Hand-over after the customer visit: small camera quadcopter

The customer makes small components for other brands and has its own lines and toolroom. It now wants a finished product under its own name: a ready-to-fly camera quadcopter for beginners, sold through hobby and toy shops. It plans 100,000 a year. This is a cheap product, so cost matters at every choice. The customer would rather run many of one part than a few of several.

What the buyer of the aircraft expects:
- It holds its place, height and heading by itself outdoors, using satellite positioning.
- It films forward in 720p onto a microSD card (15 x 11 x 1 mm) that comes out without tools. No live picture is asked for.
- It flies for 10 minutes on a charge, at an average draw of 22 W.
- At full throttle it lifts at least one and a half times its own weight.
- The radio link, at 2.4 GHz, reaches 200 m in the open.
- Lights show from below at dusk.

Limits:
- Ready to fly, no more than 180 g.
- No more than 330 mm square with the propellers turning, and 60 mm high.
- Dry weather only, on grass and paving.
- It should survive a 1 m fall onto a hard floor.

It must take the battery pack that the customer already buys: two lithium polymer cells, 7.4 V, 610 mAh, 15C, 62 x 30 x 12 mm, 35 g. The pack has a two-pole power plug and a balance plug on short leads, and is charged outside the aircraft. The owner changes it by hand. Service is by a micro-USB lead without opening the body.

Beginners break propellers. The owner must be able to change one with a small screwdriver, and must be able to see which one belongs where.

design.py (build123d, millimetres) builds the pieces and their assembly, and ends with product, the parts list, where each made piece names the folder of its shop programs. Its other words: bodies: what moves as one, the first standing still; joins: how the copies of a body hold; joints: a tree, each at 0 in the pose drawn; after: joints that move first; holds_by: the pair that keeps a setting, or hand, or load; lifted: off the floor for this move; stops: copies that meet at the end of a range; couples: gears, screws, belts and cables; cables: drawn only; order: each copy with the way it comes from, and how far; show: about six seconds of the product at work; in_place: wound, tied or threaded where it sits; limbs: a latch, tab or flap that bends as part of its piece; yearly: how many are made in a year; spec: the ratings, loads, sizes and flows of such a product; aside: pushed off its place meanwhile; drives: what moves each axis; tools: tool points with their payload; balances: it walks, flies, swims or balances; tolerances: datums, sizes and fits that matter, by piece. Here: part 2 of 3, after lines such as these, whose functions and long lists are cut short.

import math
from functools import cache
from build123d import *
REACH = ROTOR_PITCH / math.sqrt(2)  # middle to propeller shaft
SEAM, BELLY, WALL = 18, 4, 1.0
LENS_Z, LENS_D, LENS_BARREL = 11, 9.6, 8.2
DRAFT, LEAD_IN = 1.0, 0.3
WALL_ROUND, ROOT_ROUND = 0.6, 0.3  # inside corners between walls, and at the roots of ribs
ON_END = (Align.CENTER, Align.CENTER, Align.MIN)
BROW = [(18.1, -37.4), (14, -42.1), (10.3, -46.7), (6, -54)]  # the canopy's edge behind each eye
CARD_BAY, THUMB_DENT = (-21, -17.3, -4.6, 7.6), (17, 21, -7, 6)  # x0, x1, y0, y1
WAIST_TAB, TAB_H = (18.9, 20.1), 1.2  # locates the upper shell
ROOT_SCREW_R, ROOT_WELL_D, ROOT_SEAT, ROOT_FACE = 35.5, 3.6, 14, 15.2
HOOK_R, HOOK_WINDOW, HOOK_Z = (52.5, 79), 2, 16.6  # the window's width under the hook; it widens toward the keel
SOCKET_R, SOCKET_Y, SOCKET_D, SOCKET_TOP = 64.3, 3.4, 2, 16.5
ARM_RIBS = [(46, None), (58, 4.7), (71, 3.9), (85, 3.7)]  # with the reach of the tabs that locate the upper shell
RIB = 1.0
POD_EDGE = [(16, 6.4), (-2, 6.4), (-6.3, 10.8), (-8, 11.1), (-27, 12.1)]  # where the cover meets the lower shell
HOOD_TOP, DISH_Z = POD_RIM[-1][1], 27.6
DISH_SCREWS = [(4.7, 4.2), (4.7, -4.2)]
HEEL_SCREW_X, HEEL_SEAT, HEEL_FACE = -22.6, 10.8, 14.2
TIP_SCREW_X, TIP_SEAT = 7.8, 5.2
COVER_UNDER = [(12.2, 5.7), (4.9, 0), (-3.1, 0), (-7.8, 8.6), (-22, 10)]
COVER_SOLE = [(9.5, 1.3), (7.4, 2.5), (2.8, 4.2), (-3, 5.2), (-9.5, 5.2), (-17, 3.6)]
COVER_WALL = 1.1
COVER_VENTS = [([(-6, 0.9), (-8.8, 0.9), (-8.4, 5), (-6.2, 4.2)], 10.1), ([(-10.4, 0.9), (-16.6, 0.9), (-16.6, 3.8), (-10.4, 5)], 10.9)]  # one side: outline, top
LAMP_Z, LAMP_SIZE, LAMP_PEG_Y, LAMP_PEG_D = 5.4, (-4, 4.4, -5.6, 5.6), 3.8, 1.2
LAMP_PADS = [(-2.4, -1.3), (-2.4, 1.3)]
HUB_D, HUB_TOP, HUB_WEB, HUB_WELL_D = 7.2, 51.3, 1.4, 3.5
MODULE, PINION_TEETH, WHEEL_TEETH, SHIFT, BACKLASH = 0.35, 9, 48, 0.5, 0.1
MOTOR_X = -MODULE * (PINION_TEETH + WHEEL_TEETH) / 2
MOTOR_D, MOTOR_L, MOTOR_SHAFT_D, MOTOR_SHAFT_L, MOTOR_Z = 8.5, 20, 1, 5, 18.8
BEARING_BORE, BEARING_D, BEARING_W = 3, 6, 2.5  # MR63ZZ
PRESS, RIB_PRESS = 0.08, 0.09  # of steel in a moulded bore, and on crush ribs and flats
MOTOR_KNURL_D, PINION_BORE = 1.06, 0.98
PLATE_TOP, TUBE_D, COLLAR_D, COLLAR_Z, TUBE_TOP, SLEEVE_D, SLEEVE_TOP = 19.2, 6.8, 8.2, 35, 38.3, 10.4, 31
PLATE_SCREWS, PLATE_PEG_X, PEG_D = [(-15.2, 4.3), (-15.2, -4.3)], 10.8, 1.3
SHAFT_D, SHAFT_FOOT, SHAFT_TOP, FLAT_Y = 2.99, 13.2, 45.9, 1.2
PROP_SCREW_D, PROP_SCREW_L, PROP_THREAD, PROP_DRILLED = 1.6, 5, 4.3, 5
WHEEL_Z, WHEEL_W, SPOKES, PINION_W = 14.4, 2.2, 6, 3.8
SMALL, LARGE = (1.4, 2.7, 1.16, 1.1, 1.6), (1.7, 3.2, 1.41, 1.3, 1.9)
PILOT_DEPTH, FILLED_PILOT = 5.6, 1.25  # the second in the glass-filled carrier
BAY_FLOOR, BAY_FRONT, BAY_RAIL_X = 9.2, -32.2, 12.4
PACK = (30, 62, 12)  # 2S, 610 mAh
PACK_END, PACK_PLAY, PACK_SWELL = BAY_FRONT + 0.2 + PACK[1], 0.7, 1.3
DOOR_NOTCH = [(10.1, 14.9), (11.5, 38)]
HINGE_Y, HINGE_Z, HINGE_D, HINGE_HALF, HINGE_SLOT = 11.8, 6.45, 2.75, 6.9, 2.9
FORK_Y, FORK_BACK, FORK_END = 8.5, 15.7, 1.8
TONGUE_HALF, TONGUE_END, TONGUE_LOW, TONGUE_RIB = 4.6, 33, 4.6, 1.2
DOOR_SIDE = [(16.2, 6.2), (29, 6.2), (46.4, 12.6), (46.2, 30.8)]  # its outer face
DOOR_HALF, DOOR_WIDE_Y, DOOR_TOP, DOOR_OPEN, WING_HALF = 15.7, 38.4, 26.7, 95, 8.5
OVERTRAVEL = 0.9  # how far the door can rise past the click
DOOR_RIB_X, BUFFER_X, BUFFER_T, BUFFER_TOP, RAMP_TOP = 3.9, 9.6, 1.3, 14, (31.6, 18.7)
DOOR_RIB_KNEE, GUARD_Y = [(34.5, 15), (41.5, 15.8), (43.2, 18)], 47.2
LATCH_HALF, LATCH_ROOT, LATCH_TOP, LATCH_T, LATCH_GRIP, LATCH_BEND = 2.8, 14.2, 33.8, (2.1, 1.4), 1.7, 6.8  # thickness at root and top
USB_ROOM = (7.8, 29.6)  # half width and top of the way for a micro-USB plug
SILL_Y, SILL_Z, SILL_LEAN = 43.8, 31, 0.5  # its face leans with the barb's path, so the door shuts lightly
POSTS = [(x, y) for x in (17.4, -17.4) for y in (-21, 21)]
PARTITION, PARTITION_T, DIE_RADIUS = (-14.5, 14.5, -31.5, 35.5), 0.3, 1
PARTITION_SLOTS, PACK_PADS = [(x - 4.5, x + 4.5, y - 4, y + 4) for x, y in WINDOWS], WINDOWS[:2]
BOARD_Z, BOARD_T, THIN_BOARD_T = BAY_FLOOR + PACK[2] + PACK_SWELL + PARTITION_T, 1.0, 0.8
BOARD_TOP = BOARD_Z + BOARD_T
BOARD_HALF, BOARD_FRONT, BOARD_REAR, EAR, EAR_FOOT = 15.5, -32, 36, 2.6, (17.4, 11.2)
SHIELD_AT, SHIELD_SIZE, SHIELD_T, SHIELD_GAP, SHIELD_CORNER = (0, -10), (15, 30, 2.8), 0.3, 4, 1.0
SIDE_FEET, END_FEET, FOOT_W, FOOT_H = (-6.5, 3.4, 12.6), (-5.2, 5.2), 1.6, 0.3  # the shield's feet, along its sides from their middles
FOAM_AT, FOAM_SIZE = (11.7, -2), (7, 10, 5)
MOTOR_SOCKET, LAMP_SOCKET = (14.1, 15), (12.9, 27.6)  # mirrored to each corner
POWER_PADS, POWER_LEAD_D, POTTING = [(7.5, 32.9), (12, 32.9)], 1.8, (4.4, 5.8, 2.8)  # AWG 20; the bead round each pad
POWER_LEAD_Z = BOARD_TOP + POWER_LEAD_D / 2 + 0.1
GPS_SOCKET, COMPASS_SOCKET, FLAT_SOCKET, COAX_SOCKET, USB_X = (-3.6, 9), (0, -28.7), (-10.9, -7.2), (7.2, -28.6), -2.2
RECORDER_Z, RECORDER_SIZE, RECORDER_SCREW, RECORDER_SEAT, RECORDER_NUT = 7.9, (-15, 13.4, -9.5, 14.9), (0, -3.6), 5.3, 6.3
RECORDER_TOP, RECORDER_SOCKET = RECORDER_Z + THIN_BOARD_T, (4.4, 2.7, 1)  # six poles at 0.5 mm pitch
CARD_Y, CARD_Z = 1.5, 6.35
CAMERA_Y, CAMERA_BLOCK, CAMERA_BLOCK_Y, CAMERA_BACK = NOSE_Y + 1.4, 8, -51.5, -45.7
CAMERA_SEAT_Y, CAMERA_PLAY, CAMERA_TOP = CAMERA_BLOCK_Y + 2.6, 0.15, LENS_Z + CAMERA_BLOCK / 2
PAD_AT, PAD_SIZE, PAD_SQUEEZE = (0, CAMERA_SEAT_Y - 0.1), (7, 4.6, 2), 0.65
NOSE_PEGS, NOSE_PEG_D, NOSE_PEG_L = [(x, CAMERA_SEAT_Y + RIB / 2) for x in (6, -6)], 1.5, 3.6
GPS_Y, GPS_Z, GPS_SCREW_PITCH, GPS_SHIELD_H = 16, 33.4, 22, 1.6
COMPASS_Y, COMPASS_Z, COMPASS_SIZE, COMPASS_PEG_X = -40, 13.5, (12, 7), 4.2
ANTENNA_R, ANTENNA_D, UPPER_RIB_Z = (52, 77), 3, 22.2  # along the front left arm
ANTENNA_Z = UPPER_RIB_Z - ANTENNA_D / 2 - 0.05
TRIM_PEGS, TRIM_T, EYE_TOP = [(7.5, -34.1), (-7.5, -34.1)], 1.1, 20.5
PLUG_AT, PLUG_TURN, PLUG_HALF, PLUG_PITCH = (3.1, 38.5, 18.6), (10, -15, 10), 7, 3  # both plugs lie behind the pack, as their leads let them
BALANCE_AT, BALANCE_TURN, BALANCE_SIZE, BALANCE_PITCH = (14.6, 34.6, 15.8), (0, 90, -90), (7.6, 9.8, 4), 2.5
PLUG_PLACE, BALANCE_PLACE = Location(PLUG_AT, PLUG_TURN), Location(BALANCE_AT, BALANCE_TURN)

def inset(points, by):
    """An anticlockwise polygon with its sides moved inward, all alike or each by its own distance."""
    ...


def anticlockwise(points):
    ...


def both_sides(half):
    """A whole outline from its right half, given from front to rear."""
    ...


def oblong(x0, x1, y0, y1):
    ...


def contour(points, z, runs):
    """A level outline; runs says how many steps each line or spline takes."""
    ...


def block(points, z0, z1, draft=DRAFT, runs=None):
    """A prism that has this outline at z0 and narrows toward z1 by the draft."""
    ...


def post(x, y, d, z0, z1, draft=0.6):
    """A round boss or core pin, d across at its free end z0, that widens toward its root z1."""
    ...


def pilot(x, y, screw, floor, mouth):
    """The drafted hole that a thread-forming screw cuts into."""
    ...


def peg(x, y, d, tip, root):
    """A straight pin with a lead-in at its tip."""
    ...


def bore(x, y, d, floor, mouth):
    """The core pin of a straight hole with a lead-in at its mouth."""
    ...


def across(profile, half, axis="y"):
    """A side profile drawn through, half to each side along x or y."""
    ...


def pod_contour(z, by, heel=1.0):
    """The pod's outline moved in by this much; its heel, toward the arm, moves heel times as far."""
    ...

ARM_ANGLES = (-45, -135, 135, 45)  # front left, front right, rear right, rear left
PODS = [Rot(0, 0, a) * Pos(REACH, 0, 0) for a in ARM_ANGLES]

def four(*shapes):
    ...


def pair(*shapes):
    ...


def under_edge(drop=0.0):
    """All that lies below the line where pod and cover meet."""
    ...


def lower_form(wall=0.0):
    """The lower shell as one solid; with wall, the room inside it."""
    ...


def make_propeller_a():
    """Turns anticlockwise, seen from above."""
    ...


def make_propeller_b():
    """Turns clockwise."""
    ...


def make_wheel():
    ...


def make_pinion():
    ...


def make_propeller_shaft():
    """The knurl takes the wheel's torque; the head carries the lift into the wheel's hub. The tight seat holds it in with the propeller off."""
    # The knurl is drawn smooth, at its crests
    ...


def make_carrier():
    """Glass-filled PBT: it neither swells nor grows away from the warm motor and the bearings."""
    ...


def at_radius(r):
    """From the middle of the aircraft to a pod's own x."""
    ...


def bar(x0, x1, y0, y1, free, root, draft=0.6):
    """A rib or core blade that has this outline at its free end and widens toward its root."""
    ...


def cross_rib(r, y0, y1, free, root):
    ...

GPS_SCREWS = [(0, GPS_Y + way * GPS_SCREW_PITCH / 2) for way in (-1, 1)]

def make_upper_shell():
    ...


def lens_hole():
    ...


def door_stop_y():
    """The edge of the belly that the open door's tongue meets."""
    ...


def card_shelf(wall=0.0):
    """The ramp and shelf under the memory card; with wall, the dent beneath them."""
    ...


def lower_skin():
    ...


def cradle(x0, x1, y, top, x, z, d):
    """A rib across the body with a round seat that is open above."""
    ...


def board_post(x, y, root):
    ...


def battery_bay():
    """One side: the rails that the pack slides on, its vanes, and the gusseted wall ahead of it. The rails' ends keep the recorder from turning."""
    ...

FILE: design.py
def hinge_forks():
    """Two pockets for the door's pins, which the recorder shuts from above. Their walls run out to the rails, and a rib backs the door's stop."""
    half, end = HINGE_SLOT / 2, HINGE_HALF + 0.2
    with BuildPart() as forks:
        add(pair(bar(TONGUE_HALF + 0.3, BAY_RAIL_X + RIB, FORK_Y + 0.4, FORK_BACK, RECORDER_Z, BELLY, 0)))
        add(bar(-end - FORK_END, end + FORK_END, FORK_Y, door_stop_y() - 0.02, RECORDER_Z, BELLY, 0))
        add(pair(*[bar(x0, x1, HINGE_Y - half, HINGE_Y + half, BELLY, RECORDER_Z, 0) for x0, x1 in ((1, end), (end + FORK_END, BAY_RAIL_X))]), mode=Mode.SUBTRACT)
        add(bar(-end, end, HINGE_Y - half, HINGE_Y + half, RECORDER_Z - LEAD_IN, RECORDER_Z + 0.1, 40), mode=Mode.SUBTRACT)
    return forks.part


def peg_socket():
    """A six-sided hole: the round peg crushes its flats into its corners, so it grips without splitting the boss."""
    with BuildPart() as socket:
        with BuildSketch(Plane.XY.offset(SEAM)):
            RegularPolygon((NOSE_PEG_D - RIB_PRESS) / 2, 6, major_radius=False)
        extrude(amount=-2 * NOSE_PEG_L)
        add(post(0, 0, NOSE_PEG_D - 0.2, SEAM - 0.5, SEAM + 0.1, 35))
    return socket.part


def antenna_prongs(free, root):
    """Two pairs in the front left arm, with the leads' way between them; the upper shell's ribs close over the antenna."""
    seat = Solid.make_cylinder(ANTENNA_D / 2 + 0.03, REACH, Plane((-REACH, 0, ANTENNA_Z), z_dir=(1, 0, 0)))
    prongs = [bar(at_radius(r) - RIB, at_radius(r) + RIB, *span, free, root) for r, _ in ARM_RIBS if ANTENNA_R[0] < r < ANTENNA_R[1] for span in ((1.05, 2.5), (-2.5, -1.05))]
    return [PODS[0] * (prong - seat) for prong in prongs]


@cache
def lower_hollow():
    root, half, top = at_radius(ROOT_SCREW_R), HOOK_WINDOW / 2, SEAM + 0.5
    with BuildPart() as tip:  # carries the cover's outer screw and the carrier's peg
        add([post(PLATE_PEG_X, 0, 3, top, 5), post(TIP_SCREW_X, 0, 3.2, 11.4, 5)])
        add([bar(PLATE_PEG_X, 15, -0.9, 0.9, top, 5), bar(TIP_SCREW_X, PLATE_PEG_X, -1.1, 1.1, 11.4, 5)])
    seats = [post(x, y, 3, top, 10) + bar(x - 0.6, x + 0.6, *sorted((y, 2.4 * y)), top, 10) for x, y in PLATE_SCREWS]
    hooks = [bar(at_radius(r) - 0.9, at_radius(r) + 0.9, 0.1 - half, half + 1.25, HOOK_Z + WALL, 9) for r in HOOK_R]
    ribs = [cross_rib(r, *span, top, 9) for r, _ in ARM_RIBS for span in ((2, 12), (-12, -2))]
    sockets = [post(at_radius(SOCKET_R), y, SOCKET_D + 1.9, SOCKET_TOP + WALL, 10) + cross_rib(SOCKET_R, *sorted((y, 2.4 * y)), SOCKET_TOP + WALL, 10) for y in (SOCKET_Y, -SOCKET_Y)]
    with BuildPart() as hollow:
        add(lower_form(WALL))
        add(four(tip.part, *seats, *hooks, *ribs, *sockets, post(root, 0, ROOT_WELL_D + 1.9, ROOT_FACE, BELLY), post(HEEL_SCREW_X, 0, 3.6, HEEL_FACE, 10)), mode=Mode.SUBTRACT)
        add([*[board_post(x, y, BELLY) for x, y in POSTS], *[post(x, y, 3.3, top, BELLY) for x, y in TRIM_PEGS], post(*RECORDER_SCREW, 5.4, RECORDER_NUT, BELLY)], mode=Mode.SUBTRACT)
        add([*pair(*battery_bay(), bar(WAIST_TAB[0], 23, -RIB / 2, RIB / 2, top, BELLY)), *antenna_prongs(top, 9)], mode=Mode.SUBTRACT)
        on_floor = hollow.edges(Select.NEW).filter_by_position(Axis.Z, BELLY, BELLY + WALL + 0.01)
        fillet([edge for edge in on_floor if edge.length > 9], ROOT_ROUND)  # the rails, and the wall that stops the pack
        add([hinge_forks(), card_shelf()], mode=Mode.SUBTRACT)
        add(bar(THUMB_DENT[0] - 1.1, 22, THUMB_DENT[2] - 1.1, THUMB_DENT[3] + 1.1, BELLY + 2.8, BELLY, 20), mode=Mode.SUBTRACT)
        add(pair(post(COMPASS_PEG_X, COMPASS_Y, 2.4, COMPASS_Z, BELLY) + peg(COMPASS_PEG_X, COMPASS_Y, PEG_D, COMPASS_Z + 1.4, COMPASS_Z)), mode=Mode.SUBTRACT)
        ahead, behind = CAMERA_BLOCK_Y - CAMERA_PLAY - RIB, CAMERA_BACK + CAMERA_PLAY  # the camera's holder lies between two ribs
        add([cradle(-9, 9, ahead, LENS_Z, 0, LENS_Z, LENS_BARREL + 0.2), bar(-3, 3, behind, behind + RIB, LENS_Z - 1, BELLY)], mode=Mode.SUBTRACT)
        block_seat = bar(-CAMERA_BLOCK / 2 - 0.08, CAMERA_BLOCK / 2 + 0.08, -60, -40, LENS_Z - CAMERA_BLOCK / 2, SEAM + 1)
        add(bar(-8.2, 8.2, CAMERA_SEAT_Y, CAMERA_SEAT_Y + RIB, top, BELLY) - block_seat, mode=Mode.SUBTRACT)
        add([post(x, y, 3.3, top, BELLY) for x, y in NOSE_PEGS], mode=Mode.SUBTRACT)
        add([Pos(x, y) * peg_socket() for x, y in NOSE_PEGS])
        add(four(bore(PLATE_PEG_X, 0, PEG_D + 0.14, SEAM - 2.6, SEAM), pilot(TIP_SCREW_X, 0, SMALL, 6, 12),
                 *[pilot(x, y, SMALL, 12.6, SEAM + 0.1) for x, y in PLATE_SCREWS]))
        add([bore(x, y, PEG_D + 0.14, SEAM - 3, SEAM) for x, y in TRIM_PEGS])
        add([pilot(x, y, LARGE, BOARD_Z - PILOT_DEPTH, SEAM + 0.1) for x, y in POSTS])
    return hollow.part


@cache
def lower_proud():
    posts = [board_post(x, y, SEAM) - pilot(x, y, LARGE, BOARD_Z - PILOT_DEPTH, BOARD_Z + 1) for x, y in POSTS]
    tabs = [block(oblong(at_radius(r) - RIB / 2, at_radius(r) + RIB / 2, *span), SEAM, SEAM + TAB_H) for r, y in ARM_RIBS if y for span in ((y - 1.3, y), (-y, 1.3 - y))]
    waist = block(oblong(*WAIST_TAB, -RIB / 2, RIB / 2), SEAM, SEAM + TAB_H, 5)
    return [*posts, *four(*tabs), *pair(waist), *antenna_prongs(ANTENNA_Z, SEAM)]


def make_lower_shell():
    with BuildPart() as shell:
        add(lower_skin())
        add(lower_hollow(), mode=Mode.SUBTRACT)
        add(lower_proud())
        add(lens_hole(), mode=Mode.SUBTRACT)
    return shell.part


def make_eye_trim():
    """Both red eyes, linked by a bridge inside the nose."""
    outer, inner = BROW[0][0] - 0.15, 8.45
    foot = [(inner, -51.5), (12, -47.2), (15, -44.4), (outer, -42)]
    top = [(inner + 0.05, -51), (11.2, -47.2), (14.5, -43), (outer - 0.05, -39.6)]
    back = [(outer, -38.4), (outer - 1, -38.6), (13.9, -42), (10.2, -46.6), (inner, -49.5)]
    leaning = inset(foot + back, 0.05)[len(foot):]
    with BuildPart() as trim:
        with BuildSketch(Plane.XY.offset(SEAM)):
            Polygon(*both_sides([(12.4, -36.2), (12.9, -43.8), (15.3, -42.6), (14.6, -35), (11.5, BAY_FRONT - 0.2)]), align=None)
        extrude(amount=TRIM_T)
        add(pair(Solid.make_loft([contour(foot + back, SEAM, [3, 1, 1, 3, 1]), contour(top + leaning, EYE_TOP, [3, 1, 1, 3, 1])], ruled=True)))
        add([peg(x, y, PEG_D, SEAM - 2.4, SEAM) for x, y in TRIM_PEGS])
    return trim.part


# ---- Battery door
def door_outline(top):
    """The door's right half, seen from ahead."""
    return [(DOOR_HALF, 2), (DOOR_HALF, 12), (DOOR_HALF - 0.2, top - 3.7), (DOOR_HALF - 2.4, top)]


def door_opening(gap=0.3):
    ring = inset(both_sides(door_outline(DOOR_TOP + OVERTRAVEL - gap)), -gap)
    return Solid.extrude(Face(Wire.make_polygon([(x, 42, z) for x, z in ring])), (0, 8, 0))


def door_floor(y):
    """The middle of the door's sloping floor."""
    (y0, z0), (y1, z1) = DOOR_SIDE[1:3]
    return z0 + WALL / 2 + (z1 - z0) * (y - y0) / (y1 - y0)


def door_rib(x, profile):
    """A drafted rib with this side view."""
    return bar(x, x + RIB, 0, 50, max(z for _, z in profile), 0, 0.5) & across(profile, DOOR_HALF, "x")


def latch():
    """A tapered spring that lies against the sill's face, with its barb over the sill and a tab for the nail. Its foot spans from rib to rib."""
    front, tip, under, (back_y, back_z) = SILL_Y + 0.02, SILL_Y - LATCH_GRIP, SILL_Z + 0.04, DOOR_SIDE[2]
    stem = front + SILL_LEAN + 0.03
    root = [(stem, LATCH_ROOT), (stem + LATCH_T[0], LATCH_ROOT)]
    foot = [(stem - 0.6, LATCH_ROOT - 0.4), (stem - 1.1, door_floor(stem - 1.1)), (back_y, back_z), (root[1][0] + 0.2, back_z), *root[::-1]]
    barb = [(front - 0.05, under + 1.65), (tip + 0.3, under + 1.6), (tip + 0.03, under + 1.3), (tip, under), (front, under)]  # its upright nose meets the sill first
    head = [(stem + LATCH_T[1], USB_ROOM[1]), (front + 1.2, LATCH_TOP), (front, LATCH_TOP), *barb, (stem, USB_ROOM[1] - 0.1)]
    blade = bar(-LATCH_HALF, LATCH_HALF, 0, 50, LATCH_TOP, 0, 0.5) & across([*root, *head], DOOR_HALF, "x")
    with BuildPart() as spring:
        add([blade, across(foot, DOOR_RIB_X + 0.4, "x")])
        fillet(spring.edges().filter_by(Axis.X).sort_by_distance((0, *root[0]))[0], WALL_ROUND)
    return spring.part


def make_door():
    """Two deep ribs run from the hinge round the knee and up the back. They stand proud of the latch, so a finger that shuts the door bears on them."""
    (plate_y, floor), (knee_y, _), (back_y, back_z), (top_y, top) = DOOR_SIDE
    inner = [(top_y - WALL, top), (back_y - 1.4, door_floor(back_y - 1.4) + 0.58), (knee_y - 0.2, floor + WALL), (plate_y, floor + WALL)]
    with BuildPart() as door:
        add(across([*DOOR_SIDE, *inner], DOOR_HALF + 1, "x"))
        fillet(door.edges().sort_by_distance((0, *inner[1]))[0], WALL_ROUND)
        with BuildSketch(Plane.XZ.offset(-50)):
            gap = DOOR_RIB_X + 0.3
            Polygon(*both_sides([*door_outline(DOOR_TOP), (WING_HALF + 0.2, DOOR_TOP), (WING_HALF, top), (gap + 0.2, top), (gap, LATCH_ROOT - 0.4)]), align=None)
        extrude(amount=50, mode=Mode.INTERSECT)
        narrow = [(DOOR_NOTCH[0][0] - 0.3, 10), (DOOR_NOTCH[1][0] - 0.4, DOOR_WIDE_Y), (20, DOOR_WIDE_Y), (20, 10)]
        add(pair(block(narrow, 2, 14, 0)), mode=Mode.SUBTRACT)
        # the tongue, hollow from below, with the hinge bar at its end
        add(across([(HINGE_Y, TONGUE_LOW), (TONGUE_END, TONGUE_LOW), (TONGUE_END, 8), (knee_y, floor + WALL), (HINGE_Y, floor + WALL)], TONGUE_HALF, "x"))
        fillet([edge for edge in door.edges(Select.NEW) if edge.length > 3 and edge.center().Z < door_floor(max(edge.center().Y, knee_y))], WALL_ROUND)
        pocket = bar(TONGUE_RIB - TONGUE_HALF, TONGUE_HALF - TONGUE_RIB, plate_y + 0.4, TONGUE_END - 1, floor, 3, 1)
        add(pocket.fillet(WALL_ROUND, pocket.edges().filter_by_position(Axis.Z, TONGUE_LOW - 1, floor)), mode=Mode.SUBTRACT)
        with BuildSketch(Plane.XY.offset(HINGE_Z)):
            with Locations((0, HINGE_Y)):
                Polygon(*both_sides([(HINGE_HALF, 0), (HINGE_HALF, HINGE_D / 2 - LEAD_IN), (HINGE_HALF - LEAD_IN, HINGE_D / 2)]), align=None)
        revolve(axis=Axis((0, HINGE_Y, HINGE_Z), (1, 0, 0)))
        # The ribs' ramps push the pack home as the door rises; two flat buffers beside them take its weight in a fall.
        rib_y, low, stop_y, (ramp_y, ramp_z), rib_top = plate_y + 0.1, BAY_FLOOR - 0.15, PACK_END + PACK_PLAY, RAMP_TOP, USB_ROOM[1] - OVERTRAVEL - 0.1
        foot, *face = [(stop_y + (z - low) * math.tan(math.radians(DRAFT)), z) for z in (door_floor(stop_y), low, BUFFER_TOP)]
        upper = [(rib_y + 0.5, low), *face, (stop_y + 0.3, ramp_z - 0.7), (ramp_y, ramp_z), (ramp_y + 0.8, ramp_z), *DOOR_RIB_KNEE,
                 (DOOR_RIB_KNEE[-1][0] + 0.2, rib_top), (GUARD_Y - 0.15, rib_top), (GUARD_Y, back_z), (back_y, back_z)]
        cheek = [(plate_y + 0.3, floor + WALL / 2), (plate_y + 1.3, low), *face, (43, BUFFER_TOP + 1), (back_y - 0.6, BUFFER_TOP + 4), (back_y - 0.6, door_floor(back_y - 0.6)), (knee_y, floor + WALL / 2)]
        buffer = across([foot, face[1], (stop_y + BUFFER_T, BUFFER_TOP), (stop_y + BUFFER_T + 0.07, door_floor(stop_y + BUFFER_T))], (BUFFER_X - DOOR_RIB_X - RIB) / 2, "x")
        add(pair(door_rib(DOOR_RIB_X, [*upper, (knee_y, floor + WALL / 2), (rib_y, floor + WALL / 2)]), door_rib(BUFFER_X - RIB, cheek), buffer.moved(Pos((DOOR_RIB_X + BUFFER_X) / 2, 0, 0))))
        fillet([edge for edge in door.edges(Select.NEW) if edge.length > 1.5], ROOT_ROUND)
        add(latch())
    return door.part


# ---- Pod cover
def cover_wall(wall=0.0):
    """The cover's faceted body; with wall, the room inside it."""
    sole = [*COVER_SOLE, (COVER_SOLE[-1][0] - 0.8, 0), *[(x, -y) for x, y in COVER_SOLE[::-1]]]
    sides = Solid.make_loft([contour(inset(sole, 1.3 * wall), -0.5, [5, 2, 5, 1]), pod_contour(6.4, 1.2 + 1.2 * wall), pod_contour(14, 0.1 + 1.1 * wall)], ruled=True)
    side_view = anticlockwise([*COVER_UNDER, (COVER_UNDER[-1][0], 13.5), (15, 13.5), (15, 7.9)])
    return sides & across(inset(side_view, wall), 15)


@cache
def cover_skin():
    with BuildPart() as skin:
        add(cover_wall())
        add(post(HEEL_SCREW_X, 0, 5, HEEL_SEAT - 1, 13, 3))
        add(under_edge(), mode=Mode.INTERSECT)
        for x, seat in ((HEEL_SCREW_X, HEEL_SEAT), (TIP_SCREW_X, TIP_SEAT)):
            add([post(x, 0, 3, seat, seat - 6), post(x, 0, SMALL[4], seat + 2, seat - 1, 0)], mode=Mode.SUBTRACT)
        add([block([(x, side * y) for x, y in vent], top, 0, -DRAFT) for vent, top in COVER_VENTS for side in (1, -1)], mode=Mode.SUBTRACT)
    return skin.part


@cache
def cover_hollow():
    with BuildPart() as hollow:
        add(cover_wall(COVER_WALL))
        add([post(TIP_SCREW_X, 0, 5, 7, 0), post(HEEL_SCREW_X, 0, 5.2, 13, 9), bar(TIP_SCREW_X, 14, -2.3, 2.3, 7, 0)], mode=Mode.SUBTRACT)
        for y in (LAMP_PEG_Y, -LAMP_PEG_Y):
            add([post(0, y, 2.4, LAMP_Z, 0), peg(0, y, LAMP_PEG_D, POD_EDGE[0][1] - 0.05, 3)], mode=Mode.SUBTRACT)
    return hollow.part


def make_pod_cover():
    with BuildPart() as cover:
        add(cover_skin())
        add(cover_hollow(), mode=Mode.SUBTRACT)
    return cover.part


# ---- Boards and flat pieces
def board_outline():
    """The ears carry the screws and the motors' sockets."""
    x, y = POSTS[1]
    ear = [(BOARD_HALF, EAR_FOOT[1] - 1.4), EAR_FOOT, (EAR_FOOT[0], y - EAR - 1), (x + EAR, y - EAR + 0.9), (x + EAR, y + EAR - 0.9), (x + EAR - 0.9, y + EAR), (BOARD_HALF, y + EAR + 1.4)]
    return both_sides([(BOARD_HALF, BOARD_FRONT), *[(a, -b) for a, b in ear[::-1]], *ear, (BOARD_HALF, BOARD_REAR)])


def make_main_board():
    with BuildPart() as board:
        with BuildSketch():
            Polygon(*board_outline(), align=None)
            with Locations(*POSTS):
                Circle(LARGE[4] / 2, mode=Mode.SUBTRACT)
        extrude(amount=BOARD_T)
    return board.part


def make_lamp_board():
    """Lies face down in the pod cover."""
    with BuildPart() as board:
        with BuildSketch():
            Polygon(*oblong(*LAMP_SIZE), align=None)
            with Locations((0, LAMP_PEG_Y), (0, -LAMP_PEG_Y)):
                Circle(LAMP_PEG_D / 2 + 0.05, mode=Mode.SUBTRACT)
        extrude(amount=THIN_BOARD_T)
    return board.part


def make_partition():
    """Stuck under the whole length of the board, which has no part or solder joint on that side; the pack slides under it."""
    with BuildPart() as partition:
        with BuildSketch() as sheet:
            Polygon(*oblong(*PARTITION), align=None)
            for slot in PARTITION_SLOTS:
                Polygon(*oblong(*slot), align=None, mode=Mode.SUBTRACT)
            fillet(sheet.vertices(), DIE_RADIUS)
        extrude(amount=PARTITION_T)
    return partition.part


def make_film():
    """Stuck on the recorder, it keeps the pack off that board and its screw."""
    with BuildPart() as film:
        with BuildSketch() as sheet:
            Polygon(*oblong(*RECORDER_SIZE), align=None)
            fillet(sheet.vertices(), DIE_RADIUS)
        extrude(amount=PARTITION_T)
    return film.part


def make_shield():
    """A lid with its four sides folded down; the long ones have a gap where the strip carried it. Feet on the ground pads hold its rim clear of the tracks."""
    (w, l, h), t = SHIELD_SIZE, SHIELD_T
    with BuildPart() as shield:
        with Locations((0, 0, h - t)):
            Box(w - 4 * t, l - 4 * t, t, align=ON_END)
        for plane, half, spans in ((Plane.XZ, w / 2, ((SHIELD_GAP / 2, l / 2 - SHIELD_CORNER), (SHIELD_CORNER - l / 2, -SHIELD_GAP / 2))), (Plane.YZ, l / 2, ((SHIELD_CORNER - w / 2, w / 2 - SHIELD_CORNER),))):
            for start, end in spans:
                with BuildSketch(plane.offset(start)) as sides:
                    with Locations((0, h - 4)):
                        RectangleRounded(2 * half, 8, 2 * t)
                        RectangleRounded(2 * (half - t), 8 - 2 * t, t, mode=Mode.SUBTRACT)
                    Rectangle(2 * half, h, align=(Align.CENTER, Align.MIN), mode=Mode.INTERSECT)
                extrude(sides.sketch, amount=end - start)
        with BuildSketch() as relief:
            Rectangle(w, l)
            with Locations(*[(0, y) for y in SIDE_FEET]):
                Rectangle(w, FOOT_W, mode=Mode.SUBTRACT)
            with Locations(*[(x, 0) for x in END_FEET]):
                Rectangle(FOOT_W, l, mode=Mode.SUBTRACT)
        extrude(relief.sketch, amount=FOOT_H, mode=Mode.SUBTRACT)
    return shield.part


def make_foam():
    """Open-cell: it lets the air's pressure reach the barometer, and keeps the draught off it."""
    with BuildPart() as foam:
        with BuildSketch():
            RectangleRounded(*FOAM_SIZE[:2], DIE_RADIUS)
        extrude(amount=FOAM_SIZE[2])
    return foam.part


def make_foam_pad():
    """One holds the camera in its seat whatever the shells' scatter; two under the board keep the pack from rattling and leave it room to swell."""
    with BuildPart() as pad:
        with BuildSketch():
            RectangleRounded(*PAD_SIZE[:2], DIE_RADIUS)
        extrude(amount=PAD_SIZE[2])
    return pad.part

# ---- Bought parts
def make_screw(d, head, high, length, pointed=True):
    with BuildPart() as screw:
        with BuildSketch(Plane.XZ):
            tip = [(0.15, -length), (d / 2, 0.8 * d - length)] if pointed else [(d / 2 - 0.2, -length), (d / 2, 0.2 - length)]
            Polygon((0, -length), *tip, (d / 2, 0), (head / 2, 0), (head / 2, 0.55 * high), (0.34 * head, high), (0, high), align=None)
        revolve(axis=Axis.Z)
        with Locations((0, 0, high)):
            for turn in (0, 90):
                Box(0.55 * head, 0.35, high, rotation=(0, 0, turn), mode=Mode.SUBTRACT)
    return screw.part


def make_outer_ring():
    """With its two shields."""
    with BuildPart() as ring:
        Cylinder(BEARING_D / 2, BEARING_W, align=ON_END)
        Cylinder(2.15, BEARING_W, align=ON_END, mode=Mode.SUBTRACT)
        with Locations((0, 0, BEARING_W / 2)):
            Cylinder(2.65, 1.06, mode=Mode.SUBTRACT)
    return ring.part


def make_inner_ring():
    # Its balls and their cage are drawn as one band
    with BuildPart() as ring:
        Cylinder(2.1, BEARING_W, align=ON_END)
        with Locations((0, 0, BEARING_W / 2)):
            Cylinder(2.62, 1)
        Cylinder(BEARING_BORE / 2, BEARING_W, align=ON_END, mode=Mode.SUBTRACT)
    return ring.part


def make_motor_can():
    """Its shaft points down from z = 0."""
    with BuildPart() as can:
        Cylinder(MOTOR_D / 2, MOTOR_L, align=ON_END)
        fillet(can.edges().group_by(Axis.Z)[0], 0.4)
        Cylinder(1.5, 1)
        with Locations((0, 0, MOTOR_L)):
            Hole(MOTOR_D / 2 - 0.5, 0.4)  # the brush cap lies inside the rolled rim
        with Locations((0, 0, -0.5)):
            Cylinder(MOTOR_SHAFT_D / 2 + 0.03, MOTOR_L - 1.5, align=ON_END, mode=Mode.SUBTRACT)
    return can.part


def make_motor_shaft():
    with BuildPart() as shaft:
        with Locations((0, 0, -MOTOR_SHAFT_L)):
            Cylinder(MOTOR_SHAFT_D / 2, MOTOR_SHAFT_L + MOTOR_L - 2.1, align=ON_END)
        chamfer(shaft.edges().group_by(Axis.Z)[0], 0.1)
        with BuildSketch(Plane.XY.offset(0.4 - MOTOR_SHAFT_L)):  # straight knurl
            with PolarLocations(MOTOR_KNURL_D / 2 - 0.1, 10):
                RegularPolygon(0.1, 3)
        extrude(amount=PINION_W - 0.6)
    return shaft.part


def slab(x0, x1, y0, y1, z0, z1):
    return Solid.make_box(x1 - x0, y1 - y0, z1 - z0, Plane((x0, y0, z0)))


def make_camera():
    """Sensor board, holder and lens barrel; it looks along +z."""
    half, front = CAMERA_BLOCK / 2, CAMERA_BACK - CAMERA_Y
    with BuildPart() as camera:
        add([slab(-half - 0.3, half + 0.3, -half, half + 1.5, 0, THIN_BOARD_T), slab(-half, half, -half, half, 0, CAMERA_BACK - CAMERA_BLOCK_Y)])
        add([post(0, 0, LENS_BARREL, front, CAMERA_BACK - CAMERA_BLOCK_Y, 0), post(0, 0, LENS_D - 0.3, front, front - 2, 0)])
        with Locations((0, 0, front - 0.9)):
            Cone(1.9, 3.8, 0.9, align=ON_END, mode=Mode.SUBTRACT)
        with Locations((0, 0, front - 2.8)):
            Sphere(2.6)
    return camera.part


def make_recorder():
    """Card holder, encoder, both flat-cable sockets and a soldered M1.6 nut all hang under its board."""
    (side, _, front, _), (wide, deep, high), y = RECORDER_SIZE, RECORDER_SOCKET, FLAT_SOCKET[1]
    with BuildPart() as recorder:
        add(slab(*RECORDER_SIZE, RECORDER_Z, RECORDER_TOP))
        add([slab(-11.5, -3.1, CARD_Y - 6.8, CARD_Y + 6.8, CARD_Z - 0.3, RECORDER_Z), slab(3.4, 10.4, -6, 1, RECORDER_Z - 1, RECORDER_Z)])
        add([slab(-wide / 2, wide / 2, front, front + deep, RECORDER_Z - high, RECORDER_Z), slab(side, side + deep, y - wide / 2, y + wide / 2, RECORDER_Z - high, RECORDER_Z)])
        add(slab(-12, -3.4, CARD_Y - 5.55, CARD_Y + 5.55, CARD_Z, CARD_Z + 1.05), mode=Mode.SUBTRACT)  # microSD
        add(block([(-10.9, CARD_Y - 5.6), (-9.3, CARD_Y - 5.6), (-9.5, CARD_Y - 5.1), (-10.1, CARD_Y - 5.1)], CARD_Z, CARD_Z + 1.05, 0))  # its catch
        add(post(*RECORDER_SCREW, 3.4, RECORDER_NUT, RECORDER_Z, 0))
        add(post(*RECORDER_SCREW, PROP_SCREW_D, RECORDER_TOP, RECORDER_NUT, 0), mode=Mode.SUBTRACT)
    return recorder.part


def make_card():
    with BuildPart() as card:
        add(slab(-18.4, -3.4, CARD_Y - 5.5, CARD_Y + 5.5, CARD_Z, CARD_Z + 1))
        add(block([(-11.1, CARD_Y - 5.6), (-9.2, CARD_Y - 5.6), (-9.4, CARD_Y - 4.9), (-10.3, CARD_Y - 4.9)], CARD_Z, CARD_Z + 1, 0), mode=Mode.SUBTRACT)
    return card.part


def make_gps():
    """Ceramic patch above the board, receiver in a can under it."""
    under = GPS_Z - THIN_BOARD_T
    with BuildPart() as gps:
        add([slab(-9.5, 9.5, GPS_Y - 13.2, GPS_Y + 13.2, under, GPS_Z), slab(-7.5, 7.5, GPS_Y - 7.5, GPS_Y + 7.5, GPS_Z, GPS_Z + 4), slab(-7, 7, GPS_Y - 7, GPS_Y + 7, under - GPS_SHIELD_H, under)])
        add([post(x, y, SMALL[4], under, GPS_Z, 0) for x, y in GPS_SCREWS], mode=Mode.SUBTRACT)
    return gps.part


def make_compass():
    """Glued on two pegs in the nose, far from the power leads."""
    with BuildPart() as compass:
        with BuildSketch():
            RectangleRounded(*COMPASS_SIZE, 1)
            with Locations((COMPASS_PEG_X, 0), (-COMPASS_PEG_X, 0)):
                Circle(PEG_D / 2 + 0.07, mode=Mode.SUBTRACT)
        extrude(amount=THIN_BOARD_T)
        with Locations((0, 1.5, THIN_BOARD_T)):
            Box(3, 3, 0.9, align=ON_END)
    return compass.part


def make_foil():
    top = GPS_Z - THIN_BOARD_T - GPS_SHIELD_H
    with BuildPart() as foil:
        add(slab(-10.5, 10.5, GPS_Y - 8.5, GPS_Y + 8.5, top - 0.1, top))
    return foil.part


def make_antenna():
    with BuildPart() as antenna:
        with Locations((at_radius(ANTENNA_R[0]), 0, ANTENNA_Z)):
            Cylinder(ANTENNA_D / 2, ANTENNA_R[1] - ANTENNA_R[0], rotation=(0, 90, 0), align=ON_END)
    return antenna.part


def make_pack():
    with BuildPart() as pack:
        add(slab(-PACK[0] / 2, PACK[0] / 2, PACK_END - PACK[1], PACK_END, BAY_FLOOR, BAY_FLOOR + PACK[2]))
        fillet(pack.edges(), 1.2)
    return pack.part


def make_potting():
    """A bead of silicone that beds the power lead's joints and its insulation on the board, so that a pull on the plug doesn't peel them."""
    (x0, y), (x1, _), (wide, long, high) = *POWER_PADS, POTTING
    with BuildPart() as potting:
        with BuildSketch(Plane.XY.offset(BOARD_TOP)):
            with Locations(((x0 + x1) / 2, y)):
                RectangleRounded(x1 - x0 + wide, long, 1.5)
        extrude(amount=high)
        fillet(potting.edges().group_by(Axis.Z)[-1], 0.8)
        with Locations(*[(x, y - 1.5, POWER_LEAD_Z) for x in (x0, x1)]):
            Cylinder(POWER_LEAD_D / 2, long, rotation=(-90, 0, 0), align=ON_END, mode=Mode.SUBTRACT)
    return potting.part


def make_power_socket():
    """On the aircraft's lead; one bevelled side keys the plug."""
    with BuildPart() as socket:
        add(slab(-PLUG_HALF, 2, -3.8, 3.8, -2.1, 2.1))
        add(plug_nose(-0.01), mode=Mode.SUBTRACT)
    return socket.part


def plug_nose(play=0.0):
    return across(inset([(-3, -1.4), (2.2, -1.4), (3, -0.6), (3, 0.6), (2.2, 1.4), (-3, 1.4)], -play), 2, "x")


def make_power_plug():
    with BuildPart() as plug:
        add([plug_nose(), slab(2, PLUG_HALF, -3.8, 3.8, -2.1, 2.1)])
    return plug.part


def make_balance_plug():
    """Three poles at 2.5 mm pitch."""
    with BuildPart() as plug:
        Box(*BALANCE_SIZE)
        with Locations((BALANCE_SIZE[0] / 2, 0, 0)), GridLocations(1, BALANCE_PITCH, 1, 3):
            Box(3, 1.4, 1.4, mode=Mode.SUBTRACT)
    return plug.part


# ---- Wiring
def lead(d, finish, points, start=None, end=None):
    """A cable through these points of the frame."""
    ways = [Vector(points[min(k + 1, len(points) - 1)]) - Vector(points[max(k - 1, 0)]) for k in range(len(points))]
    ways[0], ways[-1] = Vector(start or ways[0]), Vector(end or ways[-1])
    return {"d": d, "finish": finish, "through": [["frame", [round(v, 2) for v in p], [round(v, 3) for v in w.normalized()]] for p, w in zip(points, ways)]}


def four_cores(points, start, end):
    """A sensor's lead: four cores side by side, from the supply in its socket's first way to ground in the last."""
    middle = [(Vector(p), Vector(way).cross(Vector(0, 0, 1)).normalized()) for _, p, way in lead(0, "", points, start, end)["through"]]
    return [lead(0.6, f"{colour} plastic", [tuple(p + side * 0.8 * (1.5 - k)) for p, side in middle], start, end) for k, colour in enumerate(("red", "yellow", "white", "black"))]


def in_arm(angle, r, v, z):
    """A point r along an arm, and v from its middle toward the nearer end of the hull."""
    sx, sy = (math.copysign(1, f(math.radians(angle))) for f in (math.cos, math.sin))
    return sx * (r - v) / math.sqrt(2), sy * (r + v) / math.sqrt(2), z


def arm_leads(angle, way):
    """Motor and lamp leads of one arm: from their plugs on the board, past the root boss, under both hooks, past the heel boss."""
    sx, sy = (math.copysign(1, f(math.radians(angle))) for f in (math.cos, math.sin))
    flat = lambda x, y, z: (sx * x, sy * y, z)
    along = lambda r, v, z: in_arm(angle, r, v, z)
    heel, leads = REACH + HEEL_SCREW_X, []
    for k, colour in enumerate(("white plastic", "black plastic") if way > 0 else ("red plastic", "blue plastic")):  # plus first
        z, v, y = 14.8 + 0.8 * k, 0.45 - 0.9 * k, MOTOR_SOCKET[1] - 0.6 + 1.2 * k
        points = [flat(MOTOR_SOCKET[0] + 2.2, y, BOARD_TOP + 0.8), along(28.5, -5 + k, 21.6), along(ROOT_SCREW_R, -4.3 + 0.9 * k, 18.4), along(46, -0.8, z + 0.5),
                  along(HOOK_R[0], -0.5, z), along(SOCKET_R, -0.5, z), along(HOOK_R[1], -0.5, z), along(85, -1.2, z + 1.6), along(heel, -2.7, z + 4.4),
                  along(REACH - 18.2, v - 1.4, 23.2 + 0.4 * k), along(REACH - 16.3, v, 29.5), along(REACH - 16.1, v, 36), along(REACH - 15.2, v, 38.5), along(REACH - 13, 1.5 * v, 39.35),
                  along(REACH + MOTOR_X - 0.5, 3 * v, 38.8)]
        leads.append(lead(0.7, colour, points, flat(1, 0, 0)))
    for k, colour in enumerate(("red plastic", "black plastic")[::way]):  # red from the socket's first way to the lamp's plus pad
        z, v, y = 14.7 + 0.6 * k, -LAMP_PADS[k][1], LAMP_SOCKET[1] + 0.4 - 0.8 * k
        points = [flat(LAMP_SOCKET[0] + 2.2, y, BOARD_TOP + 0.8), along(ROOT_SCREW_R, 4.4 - 0.8 * k, 20.6), along(46, 0.7, z + 0.7), along(HOOK_R[0], 0.5, z),
                  along(SOCKET_R, 0.5, z), along(HOOK_R[1], 0.5, z), along(85, 1.1, z + 0.8), along(heel, 2.4, z + 1.1), along(REACH - 18.5, 1.6, z - 0.6), along(REACH - 14, 0.5 * v, 11.9),
                  along(REACH - 6, v, 10.9), along(REACH + LAMP_PADS[k][0], v, LAMP_Z + THIN_BOARD_T)]
        leads.append(lead(0.5, colour, points, flat(1, 0, 0), (0, 0, -1)))
    return leads


def tail_leads():
    """Stowed in one loop behind the pack: 45 to 55 mm on each side of the power plug, and 45 mm on the balance plug. Both plugs draw well out of the tail."""
    on = lambda place, x, y: tuple((place * Pos(x, y, 0)).position)
    axis, leads = Plane(PLUG_PLACE).x_dir, []
    from_board = [[(3.2, 42.5, 25.6), (-5.9, 42, 28.7), (-11.5, 40.3, 26.9), (-13.1, 37.9, 21.7), (-9.5, 36.1, 17.2)],
                  [(9.3, 41.2, 25.5), (3.6, 42.1, 27.5), (-6.1, 35.6, 32.1), (-14.7, 36.5, 28.2), (-13.7, 39.4, 19.3)]]
    from_pack = [[(-13.3, PACK_END, 18), (-7.1, 38, 25.2), (5, 30.5, 31.7), (13, 31.3, 31.4), (15.6, 36.1, 25.6)],
                 [(-10.9, PACK_END, 18.1), (-5.1, 38.9, 24.7), (5.3, 32.5, 31.7), (13, 33.6, 31.2), (15.2, 38.8, 25.7)]]
    for k, colour in enumerate(("red silicone", "black silicone")):
        (x, y), pole = POWER_PADS[k], PLUG_PITCH * (k - 0.5)
        leads.append(lead(POWER_LEAD_D, colour, [(x, y + POTTING[1] / 2, POWER_LEAD_Z), *from_board[k], on(PLUG_PLACE, -PLUG_HALF, pole)], (0, 1, 0), axis))
        leads.append(lead(POWER_LEAD_D, colour, [*from_pack[k], on(PLUG_PLACE, PLUG_HALF, pole)], (0.3 + 0.1 * k, 1, 0), -axis))
    for k, colour in zip((-1, 0, 1), ("red silicone", "blue silicone", "black silicone")):
        points = [(x, y, z - 1.1 * k) for x, y, z in ((-13.1, PACK_END, 13.4), (-13.1, 36.8, 14.9), (-5.8, 38.1, 19.8), (8.8, 43.5, 23))]
        leads.append(lead(0.8, colour, [*points, on(BALANCE_PLACE, -BALANCE_SIZE[0] / 2, BALANCE_PITCH * k)], (0, 1, 0), (0, -1, 0)))
    return leads


def body_leads():
    """The GPS lead's loop lets the canopy lie beside the hull while it is plugged in."""
    plugged, under = BOARD_TOP + 1.5, GPS_Z - THIN_BOARD_T - 0.3
    gps = [(GPS_SOCKET[0], GPS_SOCKET[1] + 3.5, plugged), (-5.7, 17, 26), (-10.7, 17.1, 27.8), (-13.2, 12.2, 28.2), (-11.6, 0, 28.2), (-5, -9.5, 29.6), (3, -8.5, 31), (5.5, GPS_Y - 12, under)]
    compass = [(0, COMPASS_SOCKET[1] - 3.5, plugged), (0, COMPASS_Y + 1, 23.4), (0, COMPASS_Y - 2, COMPASS_Z + THIN_BOARD_T)]
    coax = [(*COAX_SOCKET, plugged), (12.5, -33.2, 23.4), *[in_arm(ARM_ANGLES[0], r, v, z) for r, v, z in ((38.5, 7, 20), (46, 1.8, 20.4), (ANTENNA_R[0], 0, ANTENNA_Z))]]
    leads = [*four_cores(gps, (0, 1, 0), (0, 1, 0)), *four_cores(compass, (0, -1, 0), (0, -0.1, -1)), lead(0.8, "black plastic", coax, (0.5, -1, 0), (1, -1, 0))]
    z = RECORDER_Z - RECORDER_SOCKET[2] / 2
    for core in (0.5 * (k - 2.5) for k in range(6)):  # two flat cables of 0.5 mm pitch
        y = FLAT_SOCKET[1] + core
        leads.append(lead(0.3, "white plastic", [(-BOARD_HALF + 0.2, y, BOARD_TOP + 0.9), (-17.6, y, 22), (-17.2, y, 15), (-16.9, y, 9.4), (RECORDER_SIZE[0], y, z)], (-1, 0, 0), (1, 0, 0)))
        leads.append(lead(0.3, "orange plastic", [(core, CAMERA_BACK, LENS_Z + 1), (core, -40, 10), (core, -32, z), (core, RECORDER_SIZE[2], z)], (0, 1, 0), (0, 1, 0)))
    return leads


if __name__ == "__main__":
    HERE, UPSIDE_DOWN = Location(), Rot(180, 0, 0)
    in_pods = lambda *places: [pod_place * place for pod_place in PODS for place in places]
    copies = lambda part, places: [place * part for place in places]
    bearing_places = in_pods(Pos(0, 0, SEAM), Pos(0, 0, TUBE_TOP - BEARING_W))
    motor_places = in_pods(Pos(MOTOR_X, 0, MOTOR_Z))
    short_screw, long_screw, large_screw = make_screw(*SMALL[:3], 5), make_screw(*SMALL[:3], 6), make_screw(*LARGE[:3], 6)
    assembly = Compound(children=[
        HERE * make_lower_shell(),  # Lower shell-1
        HERE * make_upper_shell(),  # Upper shell-1
        HERE * make_eye_trim(),  # Eye trim-1
        HERE * make_door(),  # Battery door-1
        *copies(make_pod_cover(), PODS),  # Pod cover
        *copies(make_carrier(), PODS),  # Motor carrier
        *copies(make_outer_ring(), bearing_places),  # Bearing outer ring
        *copies(make_inner_ring(), bearing_places),  # Bearing inner ring
        *copies(make_propeller_shaft(), PODS),  # Propeller shaft
        *copies(make_wheel(), PODS),  # Gear wheel
        *copies(make_motor_can(), motor_places),  # Motor can
        *copies(make_motor_shaft(), motor_places),  # Motor shaft
        *copies(make_pinion(), in_pods(Pos(MOTOR_X, 0, 0))),  # Pinion
        *copies(make_propeller_a(), PODS[::2]),  # Propeller A
        *copies(make_propeller_b(), PODS[1::2]),  # Propeller B
        *copies(make_screw(PROP_SCREW_D, 3.2, 1.3, PROP_SCREW_L, False), in_pods(Pos(0, 0, SHAFT_TOP + HUB_WEB))),  # Propeller screw
        *copies(make_lamp_board(), in_pods(Pos(0, 0, LAMP_Z + THIN_BOARD_T) * UPSIDE_DOWN)),  # Lamp board
        Pos(0, 0, BOARD_Z) * make_main_board(),  # Main board-1
        Pos(*SHIELD_AT, BOARD_TOP) * make_shield(),  # Shield-1
        Pos(*FOAM_AT, BOARD_TOP) * make_foam(),  # Barometer foam-1
        Pos(0, 0, BOARD_Z - PARTITION_T) * make_partition(),  # Battery partition-1
        Pos(0, CAMERA_BACK, LENS_Z) * Rot(90, 0, 0) * make_camera(),  # Camera-1
        *copies(make_foam_pad(), [Pos(*PAD_AT, CAMERA_TOP), *[Pos(x, y, BOARD_Z - PAD_SIZE[2]) for x, y in PACK_PADS]]),  # Foam pad
        HERE * make_recorder(),  # Recorder-1
        Pos(0, 0, RECORDER_TOP) * make_film(),  # Recorder film-1
        HERE * make_potting(),  # Lead potting-1
        HERE * make_card(),  # Memory card-1
        HERE * make_gps(),  # GPS unit-1
        HERE * make_foil(),  # GPS foil-1
        Pos(0, COMPASS_Y, COMPASS_Z) * make_compass(),  # Compass-1
        PODS[0] * make_antenna(),  # Antenna-1
        HERE * make_pack(),  # Battery-1
        PLUG_PLACE * make_power_plug(),  # Battery plug-1
        PLUG_PLACE * make_power_socket(),  # Power socket-1
        BALANCE_PLACE * make_balance_plug(),  # Balance plug-1
        Pos(*RECORDER_SCREW, RECORDER_SEAT) * UPSIDE_DOWN * make_screw(PROP_SCREW_D, 3.2, 1.3, 3, False),  # Recorder screw-1
        *copies(large_screw, [Pos(x, y, BOARD_TOP) for x, y in POSTS]),  # Board screw
        *copies(large_screw, in_pods(Pos(at_radius(ROOT_SCREW_R), 0, ROOT_SEAT) * UPSIDE_DOWN)),  # Arm screw
        *copies(long_screw, in_pods(*[Pos(x, y, PLATE_TOP) for x, y in PLATE_SCREWS])),  # Carrier screw
        *copies(short_screw, in_pods(*[Pos(x, y, DISH_Z) for x, y in DISH_SCREWS])),  # Dish screw
        *copies(long_screw, in_pods(Pos(TIP_SCREW_X, 0, TIP_SEAT) * UPSIDE_DOWN)),  # Tip screw
        *copies(make_screw(*SMALL[:3], 8), in_pods(Pos(HEEL_SCREW_X, 0, HEEL_SEAT) * UPSIDE_DOWN)),  # Heel screw
        *copies(short_screw, [Pos(x, y, GPS_Z - THIN_BOARD_T) * UPSIDE_DOWN for x, y in GPS_SCREWS]),  # GPS screw
    ])

CORNERS = ("front left", "front right", "rear right", "rear left")
PROPELLERS = ("Propeller A-1", "Propeller B-1", "Propeller A-2", "Propeller B-2")
SPINS = (1, -1, 1, -1)
UP, DOWN, AFT = [0, 0, 1], [0, 0, -1], [0, 1, 0]
MOTOR = ("coreless motor 8.5 x 20, shaft 1 with knurled end, 7.4 V, 46000 rpm, 2 A, with Pico-EZmate plug (of the four, seen on the shaft, "
         "two clockwise with red plus and blue leads in a two-way plug, and two anticlockwise with white plus and black leads in a three-way plug)")
BEARING = "miniature ball bearing MR63ZZ, 3 x 6 x 2.5, radial clearance MC5"  # both rings of the lower one are pressed, which takes up the usual clearance
BATTERY = "lithium polymer pack 2S, 7.4 V, 610 mAh, 15C, with power and balance plugs"
DRIVES = list(enumerate(CORNERS, 1))
DOOR_ASIDE = {"Battery door-1": [0, 0, -35], "latch": [0, 0, -35]}


def named(piece, count):
    return [f"{piece}-{k}" for k in range(1, count + 1)]


def put(pieces, way=None, travel=30):
    return {"put": [pieces] if isinstance(pieces, str) else pieces, **({"from": way, "travel": travel} if way else {})}


def spin(turns, seconds):
    return {"move": {f"{corner} rotor": way * 360 * turns for corner, way in zip(CORNERS, SPINS)}, "seconds": seconds, "steady": True}


product = {
    "name": "GPS camera quadcopter",
    "yearly": 100000,
    "pieces": {
        "Lower shell": {"folder": "lower_shell", "material": "ABS", "finish": "#eeeeea plastic"},
        "Upper shell": {"folder": "upper_shell", "material": "ABS", "finish": "#eeeeea plastic"},
        "Eye trim": {"folder": "eye_trim", "material": "ABS", "finish": "#c8182c plastic"},
        "Battery door": {"folder": "battery_door", "material": "ABS", "finish": "#626466 plastic"},
        "Pod cover": {"folder": "pod_cover", "material": "PC", "finish": "#55585a translucent plastic"},
        "Motor carrier": {"folder": "motor_carrier", "material": "PBT-GF30", "finish": "#eeeeea plastic"},
        "Propeller shaft": {"folder": "propeller_shaft", "material": "stainless steel 304", "finish": "steel",
                            "threads": [{"male": False, "d": PROP_SCREW_D, "pitch": 0.35, "from": [0, 0, SHAFT_TOP], "to": [0, 0, SHAFT_TOP - PROP_THREAD]}]},
        "Gear wheel": {"folder": "gear_wheel", "material": "acetal (POM)", "finish": "#8e99a0 plastic"},
        "Pinion": {"folder": "pinion", "material": "PA6", "finish": "white plastic"},
        "Propeller A": {"folder": "propeller_a", "material": "PA6", "finish": "#c8182c plastic"},
        "Propeller B": {"folder": "propeller_b", "material": "PA6", "finish": "#c8182c plastic"},
        "Main board": {"folder": "main_board", "material": "FR4", "finish": "#15559a plastic"},
        "Lamp board": {"folder": "lamp_board", "material": "FR4", "finish": "white plastic"},
        "Shield": {"folder": "shield", "material": "nickel silver", "finish": "nickel silver"},
        "Barometer foam": {"folder": "barometer_foam", "material": "foam", "finish": "black foam"},
        "Foam pad": {"folder": "foam_pad", "material": "foam", "finish": "black foam"},
        "Battery partition": {"folder": "battery_partition", "material": "PET", "finish": "light grey plastic"},
        "Recorder film": {"folder": "recorder_film", "material": "PET", "finish": "light grey plastic"},
        "Lead potting": {"bought": "neutral-cure RTV silicone, one bead", "material": "silicone", "finish": "white silicone", "grams": 0.1},
        "Bearing outer ring": {"bought": BEARING, "material": "bearing steel 100Cr6", "finish": "steel", "grams": 0.16},
        "Bearing inner ring": {"bought": BEARING, "material": "bearing steel 100Cr6", "finish": "steel", "grams": 0.12},
        "Motor can": {"bought": MOTOR, "material": "steel, nickel plated", "finish": "nickel", "grams": 5.1},
        "Motor shaft": {"bought": MOTOR, "material": "stainless steel", "finish": "steel", "grams": 0.2},
        "Camera": {"bought": "720p camera module with M7 lens, 3.3 V 0.2 W", "material": "ABS", "finish": "black plastic", "grams": 1.5},
        "Recorder": {"bought": "720p video recorder module with microSD holder, 3.3 V 0.5 W", "material": "FR4", "finish": "#1d2a24 plastic", "grams": 3.2,
                     "threads": [{"male": False, "d": PROP_SCREW_D, "pitch": 0.35, "from": [*RECORDER_SCREW, RECORDER_NUT], "to": [*RECORDER_SCREW, RECORDER_TOP]}]},
        "Memory card": {"bought": "microSD card 15 x 11 x 1", "material": "ABS", "finish": "black plastic", "grams": 0.3},
        "GPS unit": {"bought": "GPS receiver module with 15 x 15 patch antenna, 3.3 V 0.15 W", "material": "ceramic", "finish": "#b59a78 plastic", "grams": 7.2},
        "Compass": {"bought": "three-axis compass module 12 x 7, I2C, 3.3 V, with SH plug", "material": "FR4", "finish": "#1d2a24 plastic", "grams": 0.3},
        "GPS foil": {"bought": "self-adhesive copper shielding foil 21 x 17", "material": "copper", "finish": "copper", "grams": 0.3},
        "Antenna": {"bought": "2.4 GHz sleeve antenna 3 x 25 with U.FL lead", "material": "brass", "finish": "black plastic", "grams": 0.8},
        "Battery": {"bought": BATTERY, "material": "lithium polymer", "finish": "black plastic", "grams": 35},
        "Battery plug": {"bought": "two-pole polarised battery plug BT3.0, 15 A, on the pack's AWG 20 lead", "material": "PA6", "finish": "red plastic", "grams": 0.4},
        "Balance plug": {"bought": "three-pole balance plug, 2.5 mm pitch, on the pack's lead", "material": "PA6", "finish": "white plastic", "grams": 0.3},
        "Power socket": {"bought": "two-pole polarised battery socket BT3.0, 15 A, with AWG 20 leads", "material": "PA6", "finish": "red plastic", "grams": 0.5},
        # The shop taps right-hand only, so the clockwise rotors' screws aren't left-handed; the flat takes the torque and a patch locks them
        "Propeller screw": {"bought": "ISO7045 M1.6x5 with locking patch", "finish": "blackened steel"},
        "Recorder screw": {"bought": "ISO7045 M1.6x3 with locking patch"},
        "Board screw": {"bought": "TAPPING 1.7x6"},
        "Arm screw": {"bought": "TAPPING 1.7x6"},
        "Carrier screw": {"bought": "TAPPING 1.4x6"},
        "Dish screw": {"bought": "TAPPING 1.4x5"},
        "Tip screw": {"bought": "TAPPING 1.4x6"},
        "Heel screw": {"bought": "TAPPING 1.4x8"},
        "GPS screw": {"bought": "TAPPING 1.4x5"},
    },
    "bodies": {
        "frame": ["Lower shell-1"],
        **{f"{corner} rotor": [PROPELLERS[k - 1], f"Propeller shaft-{k}", f"Gear wheel-{k}", f"Propeller screw-{k}", f"Bearing inner ring-{2 * k - 1}", f"Bearing inner ring-{2 * k}"] for k, corner in DRIVES},
        **{f"{corner} armature": [f"Motor shaft-{k}", f"Pinion-{k}"] for k, corner in DRIVES},
        "door": ["Battery door-1"],
    },
    "joins": [
        # Both gears are pressed on knurls, and the shaft into its lower bearing. Each bearing lies between a shoulder and a hub. The motor is also gripped by crush ribs.
        *[join for k, _ in DRIVES for join in (
            [f"Bearing outer ring-{2 * k - 1}", f"Motor carrier-{k}", "press"], [f"Bearing outer ring-{2 * k}", f"Motor carrier-{k}", "press"],
            [f"Gear wheel-{k}", f"Propeller shaft-{k}", "press"], [f"Pinion-{k}", f"Motor shaft-{k}", "press"], [f"Bearing inner ring-{2 * k - 1}", f"Propeller shaft-{k}", "press"],
            [f"Motor can-{k}", f"Motor carrier-{k}", "snap"], [f"Lamp board-{k}", f"Pod cover-{k}", "glue"])],
        ["Shield-1", "Main board-1", "solder"], ["Barometer foam-1", "Main board-1", "glue"], ["Battery partition-1", "Main board-1", "glue"],
        ["GPS foil-1", "GPS unit-1", "glue"], ["Antenna-1", "Lower shell-1", "glue"], ["Compass-1", "Lower shell-1", "glue"],
        ["Foam pad-1", "Camera-1", "glue"], ["Foam pad-2", "Main board-1", "glue"], ["Foam pad-3", "Main board-1", "glue"],
        ["Upper shell-1", "Lower shell-1", "press"],  # the two pegs that shut the nose
        ["Recorder film-1", "Recorder-1", "glue"], ["Lead potting-1", "Main board-1", "glue"], ["Memory card-1", "Recorder-1", "snap"],
        ["Battery plug-1", "Power socket-1", "press"],  # held by its sprung contacts, and pulled by hand after each flight
    ],
    "joints": [
        *[{"name": f"{corner} rotor", "type": "hinge", "on": "frame", "moves": f"{corner} rotor", "at": list((PODS[k - 1] * Pos(0, 0, TUBE_TOP)).position), "axis": UP} for k, corner in DRIVES],
        *[{"name": f"{corner} motor", "type": "hinge", "on": "frame", "moves": f"{corner} armature", "at": list((PODS[k - 1] * Pos(MOTOR_X, 0, MOTOR_Z)).position), "axis": UP} for k, corner in DRIVES],
        {"name": "door", "type": "hinge", "on": "frame", "moves": "door", "at": [0, HINGE_Y, HINGE_Z], "axis": [-1, 0, 0], "range": [0, DOOR_OPEN],
         "after": {"latch": LATCH_BEND}, "holds_by": ["latch", "Upper shell-1"], "lifted": True},
    ],
    "limbs": [{"name": "latch", "of": "Battery door-1", "box": [[-LATCH_HALF - 0.4, SILL_Y - 2, LATCH_ROOT + 0.1], [LATCH_HALF + 0.4, GUARD_Y, LATCH_TOP + 1]],
               "at": [0, SILL_Y + SILL_LEAN + LATCH_T[0] / 2, LATCH_ROOT + 0.1], "axis": [-1, 0, 0], "range": [0, LATCH_BEND]}],
    "stops": [{"joint": "door", "at": DOOR_OPEN, "between": ["Battery door-1", "Lower shell-1"]}],
    "couples": [{"follows": f"{corner} motor", "drive": f"{corner} rotor", "ratio": -WHEEL_TEETH / PINION_TEETH, "between": [f"Pinion-{k}", f"Gear wheel-{k}"]} for k, corner in DRIVES],
    # Full throttle: 1.4 mN m at 1.1 A from the motor, through 48 / 9 at 90%, turns the propeller at 7400 rpm for about 70 g of thrust. Peak is at 1.7 A.
    "drives": [{"joint": f"{corner} rotor", "by": [f"Motor can-{k}", f"Motor shaft-{k}"], "rated": 0.0067, "peak": 0.011, "speed": 44400, "brake": False} for k, corner in DRIVES],
    # The fixed camera is the only load.
    "tools": [{"on": "Camera-1", "at": [0, CAMERA_Y, LENS_Z], "payload_kg": 0}],
    "balances": True,
    # VBAT: 7.4 V from the pack, about 2 A in hover, 4.5 A at full throttle, 8.5 A for moments, by the 15 A plug and its AWG 20 leads to J1 and the 8 A fuse F1.
    #   There is no switch: the plug is the stop. The pack has no circuit of its own; the controller reads its voltage for the low-battery failsafe,
    #   and it is charged outside, through its balance plug. The controller's firmware is not part of this design.
    #   Motors: low-side MOSFETs Q1 to Q4 with 2 A flyback diodes and gate pull-downs, by keyed plugs in J7 to J10 and a pair of leads in each arm.
    #   Propellers A have the anticlockwise motors, with three-way plugs (J7, J9), and propellers B the clockwise ones, with two-way plugs (J8, J10),
    #   so neighbours can't be swapped. Each motor's plus lead, white or red, lies on VBAT.
    #   A winding has about 1 ohm, so each motor has a 50 milliohm shunt on an analogue input of U1, which holds it to 2 A and cuts it when it is blocked.
    #   Lamps: Q5 (front) and Q6 (rear), 12 mA a lamp, by keyed plugs in J11 to J14 and a thinner pair in each arm.
    # +3V3: step-down converter U2, 2 A, about 0.4 A used.
    #   Controller U1, inertial sensor U3, barometer U4 and radio U5 are on the board; the coaxial lead runs from J6 to the antenna in the front left arm.
    #   GPS (serial): J3. Compass (I2C), in the nose: J4. Recorder: J5, by flat cable to its side socket; the camera hangs on its front socket.
    #   Service: micro-USB socket J2, with the TVS array U6 on its data lines.
    # There are no brakes, encoders or fans. The flat cables are drawn core by core
    "cables": [*[cable for angle, way in zip(ARM_ANGLES, SPINS) for cable in arm_leads(angle, way)], *tail_leads(), *body_leads()],
